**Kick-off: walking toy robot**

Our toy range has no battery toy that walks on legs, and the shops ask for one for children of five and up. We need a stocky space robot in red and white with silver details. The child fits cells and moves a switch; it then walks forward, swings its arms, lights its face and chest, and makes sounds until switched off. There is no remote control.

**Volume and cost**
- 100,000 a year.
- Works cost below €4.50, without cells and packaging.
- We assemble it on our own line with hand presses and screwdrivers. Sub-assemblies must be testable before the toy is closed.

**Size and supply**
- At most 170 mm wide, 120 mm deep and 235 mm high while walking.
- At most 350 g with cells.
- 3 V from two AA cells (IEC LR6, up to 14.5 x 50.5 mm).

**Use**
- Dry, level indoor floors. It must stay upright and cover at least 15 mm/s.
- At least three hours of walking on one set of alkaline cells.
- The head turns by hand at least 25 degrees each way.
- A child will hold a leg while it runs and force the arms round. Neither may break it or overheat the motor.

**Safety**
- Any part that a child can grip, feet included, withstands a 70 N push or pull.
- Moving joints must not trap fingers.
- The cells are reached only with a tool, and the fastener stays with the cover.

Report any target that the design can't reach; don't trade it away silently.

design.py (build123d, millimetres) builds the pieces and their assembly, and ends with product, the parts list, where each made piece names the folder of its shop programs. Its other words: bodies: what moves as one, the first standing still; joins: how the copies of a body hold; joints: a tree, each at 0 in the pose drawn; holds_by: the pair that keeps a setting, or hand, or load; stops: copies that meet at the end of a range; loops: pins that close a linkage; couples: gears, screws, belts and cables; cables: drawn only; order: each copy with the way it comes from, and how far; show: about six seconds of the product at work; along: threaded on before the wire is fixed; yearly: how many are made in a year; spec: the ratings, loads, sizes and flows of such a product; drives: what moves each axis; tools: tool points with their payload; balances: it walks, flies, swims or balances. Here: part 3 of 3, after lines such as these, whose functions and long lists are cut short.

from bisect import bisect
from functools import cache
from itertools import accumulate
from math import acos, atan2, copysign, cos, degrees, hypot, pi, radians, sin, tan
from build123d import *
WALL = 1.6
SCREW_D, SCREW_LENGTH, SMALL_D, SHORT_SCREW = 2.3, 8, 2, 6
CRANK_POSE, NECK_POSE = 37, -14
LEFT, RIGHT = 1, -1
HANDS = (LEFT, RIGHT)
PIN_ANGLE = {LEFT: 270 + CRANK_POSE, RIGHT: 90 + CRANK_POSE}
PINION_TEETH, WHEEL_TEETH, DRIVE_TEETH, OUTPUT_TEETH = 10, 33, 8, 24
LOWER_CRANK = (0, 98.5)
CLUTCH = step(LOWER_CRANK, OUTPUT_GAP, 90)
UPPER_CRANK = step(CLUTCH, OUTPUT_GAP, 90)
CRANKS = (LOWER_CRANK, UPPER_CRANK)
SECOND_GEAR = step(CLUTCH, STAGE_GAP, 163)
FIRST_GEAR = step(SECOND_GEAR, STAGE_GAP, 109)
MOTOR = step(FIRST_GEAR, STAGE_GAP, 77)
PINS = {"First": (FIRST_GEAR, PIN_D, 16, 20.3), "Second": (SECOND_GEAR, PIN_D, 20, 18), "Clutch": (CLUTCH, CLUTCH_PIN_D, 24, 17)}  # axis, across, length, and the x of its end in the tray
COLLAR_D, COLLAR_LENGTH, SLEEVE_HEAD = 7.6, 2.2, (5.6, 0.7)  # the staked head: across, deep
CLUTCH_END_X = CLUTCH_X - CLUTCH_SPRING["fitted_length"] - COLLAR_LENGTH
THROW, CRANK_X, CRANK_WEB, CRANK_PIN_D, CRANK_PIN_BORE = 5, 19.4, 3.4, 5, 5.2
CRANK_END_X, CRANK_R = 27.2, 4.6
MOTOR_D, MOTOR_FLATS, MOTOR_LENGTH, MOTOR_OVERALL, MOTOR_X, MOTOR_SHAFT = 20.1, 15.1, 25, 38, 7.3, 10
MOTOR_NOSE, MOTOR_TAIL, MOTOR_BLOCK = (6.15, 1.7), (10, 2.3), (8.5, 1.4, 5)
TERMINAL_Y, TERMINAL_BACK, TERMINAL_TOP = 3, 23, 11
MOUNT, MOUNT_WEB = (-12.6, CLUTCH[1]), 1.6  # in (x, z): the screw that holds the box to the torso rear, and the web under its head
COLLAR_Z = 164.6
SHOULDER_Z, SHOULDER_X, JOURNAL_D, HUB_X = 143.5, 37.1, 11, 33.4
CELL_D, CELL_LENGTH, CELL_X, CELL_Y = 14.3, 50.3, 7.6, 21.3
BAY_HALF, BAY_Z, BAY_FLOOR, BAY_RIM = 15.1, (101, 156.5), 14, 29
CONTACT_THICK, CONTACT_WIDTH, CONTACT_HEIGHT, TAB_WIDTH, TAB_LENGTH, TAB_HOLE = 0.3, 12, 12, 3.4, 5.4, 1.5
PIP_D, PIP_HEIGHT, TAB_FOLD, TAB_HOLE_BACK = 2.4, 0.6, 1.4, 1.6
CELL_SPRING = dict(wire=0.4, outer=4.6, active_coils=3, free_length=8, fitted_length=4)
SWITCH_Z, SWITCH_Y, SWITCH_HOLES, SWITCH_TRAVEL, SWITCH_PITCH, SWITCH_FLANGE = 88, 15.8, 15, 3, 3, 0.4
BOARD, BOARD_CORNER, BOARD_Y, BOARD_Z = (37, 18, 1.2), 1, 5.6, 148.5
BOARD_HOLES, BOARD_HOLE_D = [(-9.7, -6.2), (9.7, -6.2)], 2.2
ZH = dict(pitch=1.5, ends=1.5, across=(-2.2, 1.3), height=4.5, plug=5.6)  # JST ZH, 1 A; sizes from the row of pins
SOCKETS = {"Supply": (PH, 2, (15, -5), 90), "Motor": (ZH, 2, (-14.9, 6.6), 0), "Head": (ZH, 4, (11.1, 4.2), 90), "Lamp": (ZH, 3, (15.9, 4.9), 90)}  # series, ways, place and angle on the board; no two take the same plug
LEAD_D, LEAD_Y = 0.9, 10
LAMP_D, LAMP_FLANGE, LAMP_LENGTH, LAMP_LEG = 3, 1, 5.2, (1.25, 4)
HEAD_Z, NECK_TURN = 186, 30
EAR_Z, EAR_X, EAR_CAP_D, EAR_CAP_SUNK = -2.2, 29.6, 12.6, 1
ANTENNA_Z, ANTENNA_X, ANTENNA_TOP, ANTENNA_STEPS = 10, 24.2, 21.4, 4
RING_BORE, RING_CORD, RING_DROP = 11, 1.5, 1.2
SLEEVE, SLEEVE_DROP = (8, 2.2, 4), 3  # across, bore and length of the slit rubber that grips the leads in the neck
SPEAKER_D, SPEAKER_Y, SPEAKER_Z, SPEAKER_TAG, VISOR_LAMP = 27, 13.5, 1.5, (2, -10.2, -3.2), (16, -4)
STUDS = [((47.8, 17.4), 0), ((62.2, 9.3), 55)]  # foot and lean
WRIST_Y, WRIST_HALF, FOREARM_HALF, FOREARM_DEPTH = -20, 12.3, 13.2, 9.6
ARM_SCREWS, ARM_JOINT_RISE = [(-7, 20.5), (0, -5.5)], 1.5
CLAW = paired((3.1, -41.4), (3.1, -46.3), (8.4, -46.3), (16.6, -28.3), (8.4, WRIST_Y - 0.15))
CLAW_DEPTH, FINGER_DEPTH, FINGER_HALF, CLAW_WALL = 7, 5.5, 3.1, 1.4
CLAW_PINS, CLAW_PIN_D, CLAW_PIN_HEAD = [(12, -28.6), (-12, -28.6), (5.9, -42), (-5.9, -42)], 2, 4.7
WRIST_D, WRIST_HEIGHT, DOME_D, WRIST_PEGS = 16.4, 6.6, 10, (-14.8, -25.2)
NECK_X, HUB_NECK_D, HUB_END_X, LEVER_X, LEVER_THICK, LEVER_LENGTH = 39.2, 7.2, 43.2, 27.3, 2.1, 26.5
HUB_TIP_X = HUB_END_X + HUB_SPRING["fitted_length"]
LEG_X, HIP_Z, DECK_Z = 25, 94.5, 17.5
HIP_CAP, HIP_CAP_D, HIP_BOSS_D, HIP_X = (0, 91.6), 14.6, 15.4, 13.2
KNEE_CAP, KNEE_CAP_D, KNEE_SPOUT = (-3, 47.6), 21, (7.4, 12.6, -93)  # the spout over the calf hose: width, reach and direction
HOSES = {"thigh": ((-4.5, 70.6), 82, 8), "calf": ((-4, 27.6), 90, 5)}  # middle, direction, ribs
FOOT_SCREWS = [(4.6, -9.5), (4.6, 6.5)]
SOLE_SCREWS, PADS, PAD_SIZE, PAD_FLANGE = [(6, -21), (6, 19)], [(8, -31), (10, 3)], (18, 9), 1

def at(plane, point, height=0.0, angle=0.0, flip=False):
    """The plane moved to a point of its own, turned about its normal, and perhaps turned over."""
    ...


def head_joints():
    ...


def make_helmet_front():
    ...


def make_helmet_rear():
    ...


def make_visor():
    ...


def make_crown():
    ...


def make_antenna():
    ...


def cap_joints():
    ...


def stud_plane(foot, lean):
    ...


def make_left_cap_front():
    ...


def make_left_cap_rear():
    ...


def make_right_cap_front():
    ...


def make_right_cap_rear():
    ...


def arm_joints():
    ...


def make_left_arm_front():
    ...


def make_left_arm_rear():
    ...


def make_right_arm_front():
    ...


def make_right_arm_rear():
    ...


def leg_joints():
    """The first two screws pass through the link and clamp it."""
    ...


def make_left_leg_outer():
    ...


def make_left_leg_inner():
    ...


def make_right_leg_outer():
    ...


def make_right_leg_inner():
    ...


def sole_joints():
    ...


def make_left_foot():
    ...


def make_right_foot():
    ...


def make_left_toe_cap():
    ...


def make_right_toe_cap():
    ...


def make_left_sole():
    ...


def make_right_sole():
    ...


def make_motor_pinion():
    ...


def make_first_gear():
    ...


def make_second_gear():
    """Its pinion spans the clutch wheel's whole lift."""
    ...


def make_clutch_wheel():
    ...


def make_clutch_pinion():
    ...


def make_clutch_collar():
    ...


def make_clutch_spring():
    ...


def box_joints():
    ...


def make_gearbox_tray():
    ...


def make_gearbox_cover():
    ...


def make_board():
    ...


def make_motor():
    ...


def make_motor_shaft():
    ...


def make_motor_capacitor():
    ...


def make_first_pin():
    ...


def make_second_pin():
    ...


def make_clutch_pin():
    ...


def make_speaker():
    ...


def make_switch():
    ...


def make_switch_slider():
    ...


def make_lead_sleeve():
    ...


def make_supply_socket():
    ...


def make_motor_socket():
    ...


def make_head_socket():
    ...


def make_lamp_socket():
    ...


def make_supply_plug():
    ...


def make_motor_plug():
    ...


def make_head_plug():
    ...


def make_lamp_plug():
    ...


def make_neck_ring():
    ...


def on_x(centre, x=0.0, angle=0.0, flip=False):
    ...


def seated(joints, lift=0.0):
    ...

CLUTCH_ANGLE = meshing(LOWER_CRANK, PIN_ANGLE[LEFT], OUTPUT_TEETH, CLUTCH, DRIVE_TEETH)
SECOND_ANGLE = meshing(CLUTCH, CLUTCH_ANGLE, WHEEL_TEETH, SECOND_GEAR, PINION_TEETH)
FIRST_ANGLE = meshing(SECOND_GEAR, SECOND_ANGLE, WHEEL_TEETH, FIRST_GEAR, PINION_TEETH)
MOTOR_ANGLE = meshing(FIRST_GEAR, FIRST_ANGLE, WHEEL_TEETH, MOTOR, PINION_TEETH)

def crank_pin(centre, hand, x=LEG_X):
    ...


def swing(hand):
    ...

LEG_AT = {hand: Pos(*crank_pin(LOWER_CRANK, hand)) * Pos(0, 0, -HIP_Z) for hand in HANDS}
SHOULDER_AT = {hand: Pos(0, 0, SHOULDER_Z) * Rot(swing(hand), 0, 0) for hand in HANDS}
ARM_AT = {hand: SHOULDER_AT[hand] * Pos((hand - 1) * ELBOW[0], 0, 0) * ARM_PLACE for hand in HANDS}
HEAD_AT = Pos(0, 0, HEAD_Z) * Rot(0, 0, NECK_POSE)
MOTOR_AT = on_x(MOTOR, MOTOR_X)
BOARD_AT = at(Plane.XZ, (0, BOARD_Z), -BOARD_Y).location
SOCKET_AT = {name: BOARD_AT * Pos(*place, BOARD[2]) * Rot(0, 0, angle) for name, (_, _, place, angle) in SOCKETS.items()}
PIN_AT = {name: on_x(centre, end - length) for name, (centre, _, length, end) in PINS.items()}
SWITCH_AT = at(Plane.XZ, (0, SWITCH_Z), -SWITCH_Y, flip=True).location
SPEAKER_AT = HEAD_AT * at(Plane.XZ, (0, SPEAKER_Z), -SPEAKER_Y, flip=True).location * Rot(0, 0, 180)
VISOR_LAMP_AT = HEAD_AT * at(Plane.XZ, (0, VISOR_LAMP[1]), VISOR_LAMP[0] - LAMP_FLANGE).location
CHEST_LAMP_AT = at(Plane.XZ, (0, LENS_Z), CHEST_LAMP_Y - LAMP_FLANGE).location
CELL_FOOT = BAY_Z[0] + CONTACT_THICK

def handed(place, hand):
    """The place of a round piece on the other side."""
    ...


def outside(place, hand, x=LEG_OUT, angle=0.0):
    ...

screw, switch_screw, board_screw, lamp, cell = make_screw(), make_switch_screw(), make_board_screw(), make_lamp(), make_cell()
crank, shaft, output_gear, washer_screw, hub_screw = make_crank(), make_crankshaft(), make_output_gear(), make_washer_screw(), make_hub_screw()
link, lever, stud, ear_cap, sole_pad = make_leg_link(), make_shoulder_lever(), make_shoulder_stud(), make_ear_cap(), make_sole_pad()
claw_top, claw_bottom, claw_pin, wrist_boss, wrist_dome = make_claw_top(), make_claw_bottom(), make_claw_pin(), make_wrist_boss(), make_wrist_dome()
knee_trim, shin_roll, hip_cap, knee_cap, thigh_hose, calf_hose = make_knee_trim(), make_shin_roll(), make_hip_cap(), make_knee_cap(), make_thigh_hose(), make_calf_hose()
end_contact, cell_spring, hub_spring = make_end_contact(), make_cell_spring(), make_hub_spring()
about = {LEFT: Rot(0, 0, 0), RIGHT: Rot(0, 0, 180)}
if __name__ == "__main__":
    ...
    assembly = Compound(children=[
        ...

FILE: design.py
        Pos(CELL_X, CELL_Y, CELL_FOOT + PIP_HEIGHT + CELL_LENGTH) * cell_spring,  # Cell spring-1
        Pos(-CELL_X, CELL_Y, CELL_FOOT) * cell_spring,  # Cell spring-2
        Pos(CELL_X, CELL_Y, CELL_FOOT + PIP_HEIGHT + CELL_LENGTH) * Rot(180, 0, 0) * cell,  # Cell-1
        Pos(-CELL_X, CELL_Y, CELL_FOOT + CELL_SPRING["fitted_length"]) * cell,  # Cell-2
        SWITCH_AT * make_switch(),  # Switch-1
        SWITCH_AT * Pos(SWITCH_TRAVEL / 2, 0, 0) * make_switch_slider(),  # Switch slider-1
        BOARD_AT * make_board(),  # Board-1
        *[SWITCH_AT * Pos(hand * SWITCH_HOLES / 2, 0, -SWITCH_FLANGE) * Rot(180, 0, 0) * switch_screw for hand in HANDS],  # Switch screw
        *[BOARD_AT * Pos(*hole, BOARD[2]) * board_screw for hole in BOARD_HOLES],  # Board screw
        SOCKET_AT["Supply"] * make_supply_socket(),  # Supply socket-1
        SOCKET_AT["Motor"] * make_motor_socket(),  # Motor socket-1
        SOCKET_AT["Head"] * make_head_socket(),  # Head socket-1
        SOCKET_AT["Lamp"] * make_lamp_socket(),  # Lamp socket-1
        SOCKET_AT["Supply"] * make_supply_plug(),  # Supply plug-1
        SOCKET_AT["Motor"] * make_motor_plug(),  # Motor plug-1
        SOCKET_AT["Head"] * make_head_plug(),  # Head plug-1
        SOCKET_AT["Lamp"] * make_lamp_plug(),  # Lamp plug-1
        CHEST_LAMP_AT * lamp,  # Lamp-1
        VISOR_LAMP_AT * lamp,  # Lamp-2
        make_gearbox_tray(),  # Gearbox tray-1
        make_gearbox_cover(),  # Gearbox cover-1
        *[place * screw for place in seated(box_joints())],  # Gearbox screw
        at(Plane.XZ, MOUNT, MOUNT_WEB / 2).location * screw,  # Mount screw-1
        MOTOR_AT * make_motor(),  # Motor-1
        MOTOR_AT * make_motor_shaft(),  # Motor shaft-1
        Pos(MOTOR_X - MOTOR_LENGTH + 7, MOTOR[0], MOTOR[1] + MOTOR_FLATS / 2 + MOTOR_BLOCK[1] + 0.2) * make_motor_capacitor(),  # Motor capacitor-1
        on_x(MOTOR, 0, MOTOR_ANGLE) * make_motor_pinion(),  # Motor pinion-1
        on_x(FIRST_GEAR, 0, FIRST_ANGLE) * make_first_gear(),  # First gear-1
        on_x(SECOND_GEAR, 0, SECOND_ANGLE) * make_second_gear(),  # Second gear-1
        on_x(CLUTCH, 0, CLUTCH_ANGLE) * make_clutch_wheel(),  # Clutch wheel-1
        on_x(CLUTCH, 0, CLUTCH_ANGLE) * make_clutch_pinion(),  # Clutch pinion-1
        on_x(CLUTCH) * make_clutch_collar(),  # Clutch collar-1
        on_x(CLUTCH, CLUTCH_END_X + COLLAR_LENGTH) * make_clutch_spring(),  # Clutch spring-1
        PIN_AT["First"] * make_first_pin(),  # First pin-1
        PIN_AT["Second"] * make_second_pin(),  # Second pin-1
        PIN_AT["Clutch"] * make_clutch_pin(),  # Clutch pin-1
        *[on_x(centre, 0, PIN_ANGLE[LEFT]) * output_gear for centre in CRANKS],  # Output gear
        *[on_x(centre, 0, PIN_ANGLE[LEFT]) * shaft for centre in CRANKS],  # Crankshaft
        *[on_x(centre, hand * CRANK_X, PIN_ANGLE[hand], hand == RIGHT) * crank for centre in CRANKS for hand in HANDS],  # Crank
        *[Pos(*crank_pin(centre, hand, CRANK_END_X)) * Rot(0, 90 * hand, 0) * washer_screw for centre in CRANKS for hand in HANDS],  # Crank screw
        HEAD_AT * make_helmet_front(),  # Helmet front-1
        HEAD_AT * make_helmet_rear(),  # Helmet rear-1
        HEAD_AT * make_visor(),  # Visor-1
        HEAD_AT * make_crown(),  # Crown-1
        HEAD_AT * Pos(ANTENNA_X, 0, ANTENNA_Z + 0.02) * make_antenna(),  # Antenna-1
        *[HEAD_AT * on_x((0, EAR_Z), hand * (EAR_X - EAR_CAP_SUNK), 0, hand == RIGHT) * ear_cap for hand in HANDS],  # Ear cap
        *[HEAD_AT * place * screw for place in seated(head_joints())],  # Helmet screw
        SPEAKER_AT * make_speaker(),  # Speaker-1
        Pos(0, 0, COLLAR_Z - SLEEVE_DROP) * make_lead_sleeve(),  # Lead sleeve-1
        Pos(0, 0, COLLAR_Z - RING_DROP) * make_neck_ring(),  # Neck ring-1
        SHOULDER_AT[LEFT] * make_left_cap_front(),  # Left cap front-1
        SHOULDER_AT[LEFT] * make_left_cap_rear(),  # Left cap rear-1
        SHOULDER_AT[RIGHT] * make_right_cap_front(),  # Right cap front-1
        SHOULDER_AT[RIGHT] * make_right_cap_rear(),  # Right cap rear-1
        *[SHOULDER_AT[hand] * handed(stud_plane(*place).location, hand) * stud for hand in HANDS for place in STUDS],  # Shoulder stud
        *[SHOULDER_AT[hand] * handed(place, hand) * screw for hand in HANDS for place in seated(cap_joints())],  # Cap screw
        *[SHOULDER_AT[hand] * about[hand] * on_x((0, 0)) * lever for hand in HANDS],  # Shoulder lever
        *[SHOULDER_AT[hand] * about[hand] * on_x((0, 0), HUB_END_X) * hub_spring for hand in HANDS],  # Hub spring
        *[SHOULDER_AT[hand] * about[hand] * on_x((0, 0), HUB_TIP_X) * hub_screw for hand in HANDS],  # Hub screw
        ARM_AT[LEFT] * make_left_arm_front(),  # Left arm front-1
        ARM_AT[LEFT] * make_left_arm_rear(),  # Left arm rear-1
        ARM_AT[RIGHT] * make_right_arm_front(),  # Right arm front-1
        ARM_AT[RIGHT] * make_right_arm_rear(),  # Right arm rear-1
        *[ARM_AT[hand] * handed(place, hand) * screw for hand in HANDS for place in seated(arm_joints(), ARM_JOINT_RISE)],  # Arm screw
        *[ARM_AT[hand] * claw_top for hand in HANDS],  # Claw top
        *[ARM_AT[hand] * claw_bottom for hand in HANDS],  # Claw bottom
        *[ARM_AT[hand] * Pos(*place, CLAW_DEPTH) * claw_pin for hand in HANDS for place in CLAW_PINS],  # Claw pin
        *[ARM_AT[hand] * Pos(0, WRIST_Y, CLAW_DEPTH) * wrist_boss for hand in HANDS],  # Wrist boss
        *[ARM_AT[hand] * Pos(0, WRIST_Y, CLAW_DEPTH + WRIST_HEIGHT) * wrist_dome for hand in HANDS],  # Wrist dome
        *[LEG_AT[hand] * about[hand] * link for hand in HANDS],  # Leg link
        LEG_AT[LEFT] * make_left_leg_outer(),  # Left leg outer-1
        LEG_AT[LEFT] * make_left_leg_inner(),  # Left leg inner-1
        LEG_AT[RIGHT] * make_right_leg_outer(),  # Right leg outer-1
        LEG_AT[RIGHT] * make_right_leg_inner(),  # Right leg inner-1
        *[LEG_AT[hand] * handed(place, hand) * screw for hand in HANDS for place in seated(leg_joints())],  # Leg screw
        *[LEG_AT[hand] * knee_trim for hand in HANDS],  # Knee trim
        *[LEG_AT[hand] * shin_roll for hand in HANDS],  # Shin roll
        *[LEG_AT[hand] * about[hand] * on_x(HIP_CAP, HIP_X) * hip_cap for hand in HANDS],  # Hip cap
        *[outside(KNEE_CAP, hand, angle=KNEE_SPOUT[2]) * knee_cap for hand in HANDS],  # Knee cap
        *[outside(HOSES["thigh"][0], hand, angle=HOSES["thigh"][1]) * thigh_hose for hand in HANDS],  # Thigh hose
        *[outside(HOSES["calf"][0], hand, angle=HOSES["calf"][1]) * calf_hose for hand in HANDS],  # Calf hose
        LEG_AT[LEFT] * make_left_foot(),  # Left foot-1
        LEG_AT[RIGHT] * make_right_foot(),  # Right foot-1
        LEG_AT[LEFT] * make_left_toe_cap(),  # Left toe cap-1
        LEG_AT[RIGHT] * make_right_toe_cap(),  # Right toe cap-1
        LEG_AT[LEFT] * make_left_sole(),  # Left sole-1
        LEG_AT[RIGHT] * make_right_sole(),  # Right sole-1
        *[LEG_AT[hand] * Pos(hand * x, y, DECK_Z - WALL) * Rot(180, 0, 0) * screw for hand in HANDS for x, y in FOOT_SCREWS],  # Foot screw
        *[LEG_AT[hand] * handed(place, hand) * screw for hand in HANDS for place in seated(sole_joints())],  # Sole screw
        *[LEG_AT[hand] * Pos(hand * x, y, 0) * sole_pad for hand in HANDS for x, y in PADS],  # Sole pad
    ])


# The product

RED, WHITE, BLACK, BLUE, SILVER = "#b8141a plastic", "#f0f0f4 plastic", "#1c1c1e plastic", "#1f25a8 plastic", "#bcbcba paint"
SIDES = {LEFT: "Left", RIGHT: "Right"}
POM = "acetal (POM)"


def made(finish, material, *names, **flags):
    return {name: {"folder": name.lower().replace(" ", "_"), "material": material, "finish": finish, **flags} for name in names}


def both(*names):
    return [f"{side} {name}" for name in names for side in SIDES.values()]


def copies(name, count, group=0):
    return [f"{name}-{group * count + k + 1}" for k in range(count)]


def ones(*names):
    return [f"{name}-1" for name in names]


def own(hand, *names, **counts):
    """The copies on one side: handed pieces by name, shared ones by their count."""
    return [*(f"{SIDES[hand]} {name}-1" for name in names), *(copy for name, count in counts.items() for copy in copies(name.replace("_", " "), count, HANDS.index(hand)))]


def put(what, way=None, travel=30):
    return {"put": [what] if isinstance(what, str) else what, **({"from": list(way), "travel": travel} if way else {})}


def toward(place, *way):
    """A direction of a placed piece in the robot's frame."""
    return [round(v, 5) for v in (place * Pos(*way)).position - place.position]


def point(place, *where):
    return [round(v, 2) for v in (place * Pos(*where)).position]


def special_screw(name, length=SCREW_LENGTH):
    return {"bought": name, "material": "steel", "finish": "zinc steel", "grams": 0.4,
            "threads": [{"male": True, "d": SCREW_D, "pitch": -1, "from": [0, 0, 0], "to": [0, 0, -length]}]}


def connector_piece(name):
    return {"bought": name, "material": "PA6", "finish": WHITE, "grams": 0.1}


def axle(name, centre, moves):
    return {"name": name, "type": "hinge", "on": "torso", "moves": moves, "at": [0, *centre], "axis": [1, 0, 0]}


def station(body, place, where, way):
    return [body, point(place, *where), toward(place, *way)]


def plumb(x, y, z, way=-1):
    return ["torso", [x, y, z], [0, 0, way]]


def plugged(name, way):
    """Where a lead enters its plug; the ways count from 1."""
    series, ways, _, _ = SOCKETS[name]
    return station("torso", SOCKET_AT[name], ((way - (ways + 1) / 2) * series["pitch"], 0, series["plug"]), (0, 0, -1))


def through_neck(way, x, y):
    """Down through the sleeve, then round a loop of slack to the head's plug."""
    sleeve = [station("head", HEAD_AT, (x * LEAD_D / 2, y * LEAD_D / 2, COLLAR_Z - HEAD_Z - SLEEVE_DROP + z), (0, 0, -1)) for z in (SLEEVE[2], 0)]
    end = plugged("Head", way)
    return [*sleeve, plumb(x / 2, y / 2, 157.5), ["torso", [7, -10, end[1][2]], [1, 0, 0]], end]


def service_loop(way):
    """Slack that lets the lamp be plugged in before the chest shell goes on."""
    return [["torso", [8, -17 + way, 147.5], [1, 0, 0]], plumb(16 + way, -17, 152, 1), ["torso", [16 + way, -13, 157], [0, 1, 0]], ["torso", [16.5, -6, 153.4 - 1.5 * way], [0, 1, 0]]]


def round_board(way):
    """From behind the board, round its edge and into the supply plug."""
    z, end = 147.5 - 1.2 * way, plugged("Supply", way)
    return [["torso", [14, LEAD_Y, z], [1, 0, 0]], ["torso", [21, 3, z], [0, -1, 0]], ["torso", [21.5, -4.5, end[1][2]], [0, -1, 0]], ["torso", [18.2, -8, end[1][2]], [-1, 0, 0]], end]


def leads():
    tab = lambda x: ["torso", [x, BAY_FLOOR - TAB_FOLD - 2 * CONTACT_THICK, BAY_Z[1] + 1], [0, -0.6, -0.8]]
    terminal = SWITCH_Z + 0.25
    runs = [("red", tab(-CELL_X), plumb(-5.8, LEAD_Y, 146), plumb(-5.8, LEAD_Y, 102), plumb(-SWITCH_PITCH, LEAD_Y, terminal)),
            ("red", plumb(0, LEAD_Y, terminal, 1), plumb(-4.2, LEAD_Y, 102, 1), plumb(-4.2, LEAD_Y, 140, 1), ["torso", [3, LEAD_Y, 146.3], [1, 0, 0]], *round_board(1)),
            ("black", tab(CELL_X), plumb(8, LEAD_Y, 151), *round_board(2))]
    for pole, way in enumerate((-1, 1)):
        leg = (way * LAMP_LEG[0], 0, -LAMP_LEG[1])
        runs += [(("red", "black")[pole], station("torso", MOTOR_AT, (way * TERMINAL_Y, TERMINAL_TOP, -TERMINAL_BACK), (0, 1, 0)), plugged("Motor", 1 + pole)),
                 (("blue", "white")[pole], station("torso", CHEST_LAMP_AT, leg, (0, 0, -1)), *service_loop(way), plugged("Lamp", 3 - 2 * pole)),
                 (("blue", "white")[pole], station("head", VISOR_LAMP_AT, leg, (0, 0, -1)), *through_neck(4 - 2 * pole, way, -1)),
                 ("yellow", station("head", SPEAKER_AT, (-way * SPEAKER_TAG[0], *SPEAKER_TAG[1:]), (0, 0, -1)), *through_neck(3 - 2 * pole, way, 1))]
    return [{"d": LEAD_D, "finish": f"{colour} plastic", "through": stations} for colour, *stations in runs]


def head_steps():
    front, rear = toward(HEAD_AT, 0, -1, 0), toward(HEAD_AT, 0, 1, 0)
    return [put("Helmet front-1"), put("Visor-1", rear), put("Lamp-2", rear), put(ones("Antenna", "Lead sleeve"), rear, 10), put(copies("Ear cap", 2), rear, 10),
            {"group": "helmet back", "steps": [put("Helmet rear-1"), put("Speaker-1", front)]}, put("@helmet back", rear),
            put(copies("Helmet screw", 2), rear), put("Crown-1", (0, 0, 1)), {"put": ["Neck ring-1"], "in_place": "opened"}]  # the ring is stretched over the flange


def lever_step(hand):
    """The fork is pushed over the link's ring, and the hub swung down into its half-bore."""
    return {**put(own(hand, Shoulder_lever=1), FROM_FRONT, 50), "turn": {"at": crank_pin(UPPER_CRANK, hand), "axis": [1, 0, 0], "angle": round(90 - swing(hand), 1)}}

def arm_steps(hand):
    """The arm is closed round its claw, and goes on its hub once the torso is shut."""
    up, down, front, rear = toward(ARM_AT[hand], 0, 0, 1), toward(ARM_AT[hand], 0, 0, -1), toward(SHOULDER_AT[hand], hand * 0.025, -1, 0), toward(SHOULDER_AT[hand], 0, 1, 0)
    side, out = SIDES[hand].lower(), (hand, 0, 0)
    return [{"group": f"{side} arm", "steps": [
                put(own(hand, "arm front")),
                {"group": f"{side} claw", "steps": [put(own(hand, Claw_bottom=1)), put(own(hand, Claw_top=1), up), put(own(hand, Claw_pin=4), up)]}, put(f"@{side} claw", down),
                put(own(hand, "arm rear"), down, 40), put(own(hand, Arm_screw=2), down), put(own(hand, Wrist_boss=1), up), put(own(hand, Wrist_dome=1), up)]},
            put(f"@{side} arm", out, 40), put(own(hand, Hub_spring=1), out), put(own(hand, Hub_screw=1), out),
            put(own(hand, "cap front"), front, 60), put(own(hand, Shoulder_stud=2), rear), put(own(hand, "cap rear"), rear, 50), put(own(hand, Cap_screw=2), rear)]


def leg_steps(hand):
    out, inward, down, sole = (hand, 0, 0), (-hand, 0, 0), (0, 0, -1), f"{SIDES[hand].lower()} sole"
    return [put(own(hand, "leg outer")), put(own(hand, Leg_link=1), inward), put(own(hand, Knee_trim=1, Shin_roll=1), inward), put(own(hand, "leg inner"), inward),
            put(own(hand, Leg_screw=3), inward), put(own(hand, Thigh_hose=1, Calf_hose=1), out), put(own(hand, Knee_cap=1), out), put(own(hand, "foot"), down), put(own(hand, Foot_screw=2), down),
            put(own(hand, "toe cap"), down), {"group": sole, "steps": [put(own(hand, "sole")), put(own(hand, Sole_pad=2), (0, 0, 1))]}, put(f"@{sole}", down), put(own(hand, Sole_screw=2), down)]


def limb_joins(hand):
    side, k = SIDES[hand], HANDS.index(hand) + 1
    return [*([pin, f"Claw bottom-{k}", "glue"] for pin in own(hand, Claw_pin=4)),
            [f"Wrist boss-{k}", f"{side} arm front-1", "glue"], [f"Wrist boss-{k}", f"Claw top-{k}", "glue"], [f"Wrist dome-{k}", f"Wrist boss-{k}", "glue"],
            *([trim, f"{side} leg outer-1", "glue"] for trim in own(hand, Hip_cap=1, Knee_cap=1, Thigh_hose=1, Calf_hose=1))]


TORSO_TRIM = ones("Chest bezel", "Chest lens", *both("chest panel", "collar lamp"), "Belly badge", "Belt plate")
FROM_LEFT, FROM_RIGHT, FROM_FRONT, FROM_BACK = (1, 0, 0), (-1, 0, 0), (0, -1, 0), (0, 1, 0)
REDUCTION = (WHEEL_TEETH / PINION_TEETH) ** 3 * OUTPUT_TEETH / DRIVE_TEETH

product = {
    "name": "Walking toy robot",
    "yearly": 100000,
    "pieces": {
        **made(RED, "ABS", "Torso front", "Torso rear", "Battery door", "Helmet front", "Helmet rear", *both("arm front", "arm rear", "leg outer", "leg inner", "foot", "sole")),
        **made(WHITE, "ABS", "Chest bezel", "Belly badge", "Belt plate", "Crown", "Antenna", "Ear cap", "Knee trim", "Shin roll", "Hip cap", "Knee cap",
               *both("chest panel", "collar lamp", "cap front", "cap rear", "toe cap")),
        **made(BLUE, "PC", "Visor", "Chest lens"),
        **made(SILVER, "ABS", "Claw top", "Claw bottom", "Shoulder stud", "Wrist boss"),
        **made(BLACK, "ABS", "Claw pin", "Wrist dome", "Thigh hose", "Calf hose", "Gearbox tray", "Gearbox cover"),
        **made(WHITE, POM, "Motor pinion", "First gear", "Second gear", "Clutch wheel", "Clutch collar", "Output gear", "Shoulder lever"),
        **made(WHITE, POM, "Clutch pinion", set=True),
        **made(RED, POM, "Crank"),
        **made(RED, "PA6-GF30", "Leg link"),
        **made("grey plastic", "TPE", "Sole pad"),
        **made("zinc steel", "steel C45", "Crankshaft"),
        **made("nickel", "steel DC01", "End contact", "Bridge contact", set=True),
        **made("nickel", "spring steel", "Cell spring"),
        **made("steel", "spring steel", "Clutch spring", "Hub spring"),
        **made("green", "FR4", "Board"),
        **{f"{name} screw": {"bought": f"TAPPING {SCREW_D}x{SCREW_LENGTH}"} for name in ("Torso", "Gearbox", "Mount", "Helmet", "Cap", "Arm", "Leg", "Foot", "Sole")},
        "Switch screw": {"bought": f"TAPPING {SMALL_D}x{SHORT_SCREW}"},
        "Board screw": {"bought": f"TAPPING {SMALL_D}x{SCREW_LENGTH}"},
        "Crank screw": special_screw("washer-head tapping screw 2.3x6, washer 7", SHORT_SCREW),
        "Hub screw": special_screw("washer-head tapping screw 2.3x8, washer 9"),
        "Door screw": special_screw("captive tapping screw 2.3x8"),
        **{f"{name} pin": {"bought": f"ISO2338 {d}x{length}"} for name, (_, d, length, _) in PINS.items()},
        "Supply socket": connector_piece("JST PH header B2B-PH-K-S, 2 A"),
        "Supply plug": connector_piece("JST PH plug PHR-2, 2 A"),
        **{f"{name} socket": connector_piece(f"JST ZH header B{ways}B-ZR, 1 A") for name, (series, ways, _, _) in SOCKETS.items() if series == ZH},
        **{f"{name} plug": connector_piece(f"JST ZH plug ZHR-{ways}, 1 A") for name, (series, ways, _, _) in SOCKETS.items() if series == ZH},
        "Motor": {"bought": "brushed DC motor size 130, 3 V 0.25 A, 6400 rpm, knurled shaft", "material": "steel", "finish": "zinc steel", "grams": 16},
        "Motor shaft": {"bought": "brushed DC motor size 130, 3 V 0.25 A, 6400 rpm, knurled shaft", "material": "steel", "finish": "steel", "grams": 1},
        "Motor capacitor": {"bought": "ceramic disc capacitor 100 nF 50 V", "material": "ceramic", "finish": "orange plastic", "grams": 0.2},
        "Switch": {"bought": "panel slide switch 1P2T, holes 15, silver contacts 1.5 A 12 V DC", "material": "steel", "finish": "zinc steel", "grams": 0.9},
        "Switch slider": {"bought": "panel slide switch 1P2T, holes 15, silver contacts 1.5 A 12 V DC", "material": "PA6", "finish": BLACK, "grams": 0.2},
        "Speaker": {"bought": "speaker 27 mm, 8 ohm 0.25 W", "material": "steel", "finish": "zinc steel", "grams": 4},
        "Lead sleeve": {"bought": "slit rubber cable sleeve {} x {} x {}".format(*SLEEVE), "material": "rubber", "finish": "black rubber", "grams": 0.2},
        "Lamp": {"bought": "LED 3"},
        "Cell": {"bought": "CELL AA"},
        "Neck ring": {"bought": f"ORING {RING_BORE}x{RING_CORD}"},
    },
    "bodies": {
        "torso": ["Torso front-1"],
        "rotor": ones("Motor shaft", "Motor pinion"),
        "first gear": ["First gear-1"],
        "second gear": ["Second gear-1"],
        "clutch": ones("Clutch wheel", "Clutch pinion", "Clutch collar", "Clutch spring"),
        **{f"{name} crankshaft": [f"Crankshaft-{k + 1}", f"Output gear-{k + 1}", *copies("Crank", 2, k), *copies("Crank screw", 2, k)] for k, name in enumerate(("lower", "upper"))},
        **{f"{SIDES[hand].lower()} leg": own(hand, "leg outer", "leg inner", "foot", "toe cap", "sole", Leg_link=1, Leg_screw=3, Knee_trim=1, Shin_roll=1, Hip_cap=1, Knee_cap=1,
                                             Thigh_hose=1, Calf_hose=1, Foot_screw=2, Sole_screw=2, Sole_pad=2) for hand in HANDS},
        **{f"{SIDES[hand].lower()} lever": own(hand, Shoulder_lever=1, Hub_spring=1, Hub_screw=1) for hand in HANDS},
        **{f"{SIDES[hand].lower()} arm": own(hand, "cap front", "cap rear", "arm front", "arm rear", Shoulder_stud=2, Cap_screw=2, Arm_screw=2,
                                             Claw_top=1, Claw_bottom=1, Claw_pin=4, Wrist_boss=1, Wrist_dome=1) for hand in HANDS},
        "head": [*ones("Helmet front", "Helmet rear", "Visor", "Crown", "Antenna", "Speaker", "Lead sleeve", "Neck ring"), "Lamp-2", *copies("Ear cap", 2), *copies("Helmet screw", 2)],
        "slider": ["Switch slider-1"],
    },
    "joins": [
        *([trim, "Torso front-1", "glue"] for trim in (*TORSO_TRIM, "Lamp-1")),
        *([piece, "Helmet front-1", "glue"] for piece in (*ones("Visor", "Crown", "Antenna"), *copies("Ear cap", 2))),
        ["Lamp-2", "Visor-1", "glue"], ["Speaker-1", "Helmet rear-1", "glue"],
        *([plate, "Torso rear-1", "stake"] for plate in (*copies("End contact", 2), "Bridge contact-1")),
        ["Cell spring-1", "End contact-1", "solder"], ["Cell spring-2", "Bridge contact-1", "solder"], ["Motor capacitor-1", "Motor-1", "solder"],
        ["Motor pinion-1", "Motor shaft-1", "press"], ["Clutch pinion-1", "Clutch collar-1", "stake"],
        *([f"{name} socket-1", "Board-1", "solder"] for name in SOCKETS),
        *([f"{name} plug-1", f"{name} socket-1", "press"] for name in SOCKETS),
        *([f"Crankshaft-{k + 1}", piece, "press"] for k in (0, 1) for piece in copies("Crank", 2, k)),
        *limb_joins(LEFT), *limb_joins(RIGHT),
    ],
    "joints": [
        axle("walk", LOWER_CRANK, "lower crankshaft"),
        axle("upper crank", UPPER_CRANK, "upper crankshaft"),
        axle("clutch", CLUTCH, "clutch"),
        axle("second gear", SECOND_GEAR, "second gear"),
        axle("first gear", FIRST_GEAR, "first gear"),
        axle("motor", MOTOR, "rotor"),
        *({"name": f"{SIDES[hand].lower()} hip", "type": "hinge", "on": "lower crankshaft", "moves": f"{SIDES[hand].lower()} leg", "at": crank_pin(LOWER_CRANK, hand), "axis": [1, 0, 0]} for hand in HANDS),
        *({"name": f"{SIDES[hand].lower()} shoulder", "type": "hinge", "on": "torso", "moves": f"{SIDES[hand].lower()} lever", "at": [hand * HUB_X, 0, SHOULDER_Z], "axis": [1, 0, 0]} for hand in HANDS),
        *({"name": f"{SIDES[hand].lower()} arm", "type": "hinge", "on": f"{SIDES[hand].lower()} lever", "moves": f"{SIDES[hand].lower()} arm", "at": [hand * NECK_X, 0, SHOULDER_Z], "axis": [1, 0, 0],
           "holds_by": own(hand, "arm front", Hub_spring=1)} for hand in HANDS),
        {"name": "neck", "type": "hinge", "on": "torso", "moves": "head", "at": [0, 0, COLLAR_Z], "axis": [0, 0, 1], "range": [-NECK_TURN - NECK_POSE, NECK_TURN - NECK_POSE],
         "holds_by": ["Neck ring-1", "Torso rear-1"]},
        {"name": "switch", "type": "slide", "on": "torso", "moves": "slider", "at": [0, SWITCH_Y, SWITCH_Z], "axis": [1, 0, 0], "range": [-SWITCH_TRAVEL, 0], "holds_by": ["Switch slider-1", "Switch-1"]},
    ],
    "stops": [
        *({"joint": "neck", "at": way * NECK_TURN - NECK_POSE, "between": ["Helmet rear-1", "Torso rear-1"]} for way in (1, -1)),
        *({"joint": "switch", "at": end, "between": ["Switch slider-1", "Switch-1"]} for end in (-SWITCH_TRAVEL, 0)),
    ],
    "loops": [
        *({"between": [f"{SIDES[hand].lower()} leg", "upper crankshaft"], "at": crank_pin(UPPER_CRANK, hand), "axis": [1, 0, 0]} for hand in HANDS),
        *({"type": "slot", "between": [f"{SIDES[hand].lower()} lever", f"{SIDES[hand].lower()} leg"], "at": crank_pin(UPPER_CRANK, hand, LEVER_X + LEVER_THICK / 2), "axis": [1, 0, 0],
           "along": toward(SHOULDER_AT[hand], 0, 0, 1)} for hand in HANDS),
    ],
    "couples": [
        {"follows": "clutch", "drive": "walk", "ratio": -OUTPUT_TEETH / DRIVE_TEETH, "between": ["Clutch pinion-1", "Output gear-1"]},
        {"follows": "upper crank", "drive": "clutch", "ratio": -DRIVE_TEETH / OUTPUT_TEETH, "between": ["Output gear-2", "Clutch pinion-1"]},
        {"follows": "second gear", "drive": "clutch", "ratio": -WHEEL_TEETH / PINION_TEETH, "between": ["Second gear-1", "Clutch wheel-1"]},
        {"follows": "first gear", "drive": "second gear", "ratio": -WHEEL_TEETH / PINION_TEETH, "between": ["First gear-1", "Second gear-1"]},
        {"follows": "motor", "drive": "first gear", "ratio": -WHEEL_TEETH / PINION_TEETH, "between": ["Motor pinion-1", "First gear-1"]},
    ],
    # 0.76 mN m at 6400 rpm through 108:1 at 66%. The greased clutch limits the peak, which would be 0.21 N m at stall.
    # With the cranks upright the last stage holds the legs: its teeth bear about 40 N on a foot.
    "drives": [{"joint": "walk", "by": ["Motor-1", "Motor shaft-1"], "rated": 0.054, "peak": 0.1, "speed": round(6400 * 6 / REDUCTION)}],
    "tools": [{"on": f"Claw top-{k + 1}", "at": point(ARM_AT[hand], 0, CLAW[1][1], 0), "payload_kg": 0} for k, hand in enumerate(HANDS)],  # the claws are ornaments
    "balances": True,
    # Cell rail: 3 V from two AA cells in series, 0.36 A walking, 0.57 A with the clutch slipping and 0.8 A at the start, in 28 AWG leads. The plus contact
    # feeds the 1.5 A slide switch, which is the only stop; from there the rail enters the board by the 2 A supply plug and a 0.5 A resettable fuse
    # (it trips by 1 A), and returns to the minus contact.
    # Motor: two leads on a 1 A plug from the fused rail, with a diode on the board and 100 nF at its terminals.
    # Logic rail: 3.3 V, 0.08 A, from a step-up converter on the board. Chest lamp and visor lamp: two leads each, from outputs of the sound chip
    # through resistors. Speaker: two leads from a transistor. The chest lamp has a plug of its own; the head's four leads pass through the neck to one plug.
    "cables": leads(),
    "order": [
        {"group": "drive", "steps": [
            put("Gearbox tray-1"), put(ones("First pin", "Second pin", "Clutch pin"), FROM_RIGHT), put("First gear-1", FROM_RIGHT), put("Second gear-1", FROM_RIGHT),
            put(copies("Output gear", 2), FROM_RIGHT, 40),
            {"group": "clutch", "steps": [put("Clutch pinion-1"), put("Clutch wheel-1", FROM_RIGHT), put("Clutch spring-1", FROM_RIGHT), put("Clutch collar-1", FROM_RIGHT)]},
            put("@clutch", FROM_RIGHT, 40),
            {"group": "motor", "steps": [put(ones("Motor", "Motor shaft")), put("Motor pinion-1", FROM_LEFT), put("Motor capacitor-1", (0, 0, 1))]}, put("@motor", FROM_RIGHT, 45),
            put("Gearbox cover-1", FROM_RIGHT, 45), put(copies("Gearbox screw", 3), FROM_RIGHT),
            *(entry for k, name in enumerate(("lower", "upper")) for entry in (
                {"group": f"{name} shaft", "steps": [put(f"Crank-{2 * k + 1}"), put(f"Crankshaft-{k + 1}", FROM_RIGHT)]}, put(f"@{name} shaft", FROM_LEFT, 50), put(f"Crank-{2 * k + 2}", FROM_RIGHT))),
            *(entry for k, hand in enumerate(HANDS) for entry in (
                {"group": f"{SIDES[hand].lower()} leg", "steps": leg_steps(hand)}, put(f"@{SIDES[hand].lower()} leg", (hand, 0, 0), 60),
                put([f"Crank screw-{k + 1}", f"Crank screw-{k + 3}"], (hand, 0, 0)), put(own(hand, Hip_cap=1), (hand, 0, 0))))]},
        # The rear shell lies on its back, and takes one piece at a time
        put("Torso rear-1"),
        {"group": "minus contact", "steps": [put("End contact-1"), put("Cell spring-1", (0, 0, -1))]}, put("@minus contact", FROM_BACK),
        {"group": "bridge", "steps": [put("Bridge contact-1"), put("Cell spring-2", (0, 0, 1))]}, put("@bridge", FROM_BACK), put("End contact-2", FROM_BACK),
        put(ones("Switch", "Switch slider"), FROM_FRONT), put(copies("Switch screw", 2), FROM_FRONT),
        {"group": "board", "steps": [put("Board-1"), put([f"{name} socket-1" for name in SOCKETS], FROM_FRONT)]}, put("@board", FROM_FRONT),
        put(copies("Board screw", 2), FROM_FRONT), put("Supply plug-1", FROM_FRONT),
        put("@drive", FROM_FRONT, 70), put("Mount screw-1", FROM_FRONT, 40), put("Motor plug-1", FROM_FRONT), lever_step(LEFT), lever_step(RIGHT),
        {"group": "head", "steps": head_steps()}, put("@head", FROM_FRONT, 50), put("Head plug-1", FROM_FRONT), put("Lamp plug-1", FROM_FRONT),
        {"group": "chest", "steps": [put("Torso front-1"), *(put(trim, FROM_FRONT) for trim in TORSO_TRIM), put("Lamp-1", FROM_BACK)]}, put("@chest", FROM_FRONT, 70),
        put(copies("Torso screw", 3), FROM_BACK, 50), *arm_steps(LEFT), *arm_steps(RIGHT), put(copies("Cell", 2), FROM_BACK),
        {"put": ["Battery door-1"], "path": [[0, 0, -1.5], [0, 15, 0]]}, put("Door screw-1", FROM_BACK),
    ],
    "show": [
        {"move": {"switch": -SWITCH_TRAVEL, "neck": -NECK_POSE}, "seconds": 0.6},
        {"light": True, "seconds": 0.4},
        {"move": {"walk": 1440}, "seconds": 4, "steady": True},
        {"move": {"neck": NECK_TURN - NECK_POSE}, "seconds": 0.6},
        {"move": {"neck": 0}, "seconds": 0.6},
    ],
    "spec": {"size": [153, None, 210], "grams": 316, "volts": 3},
}
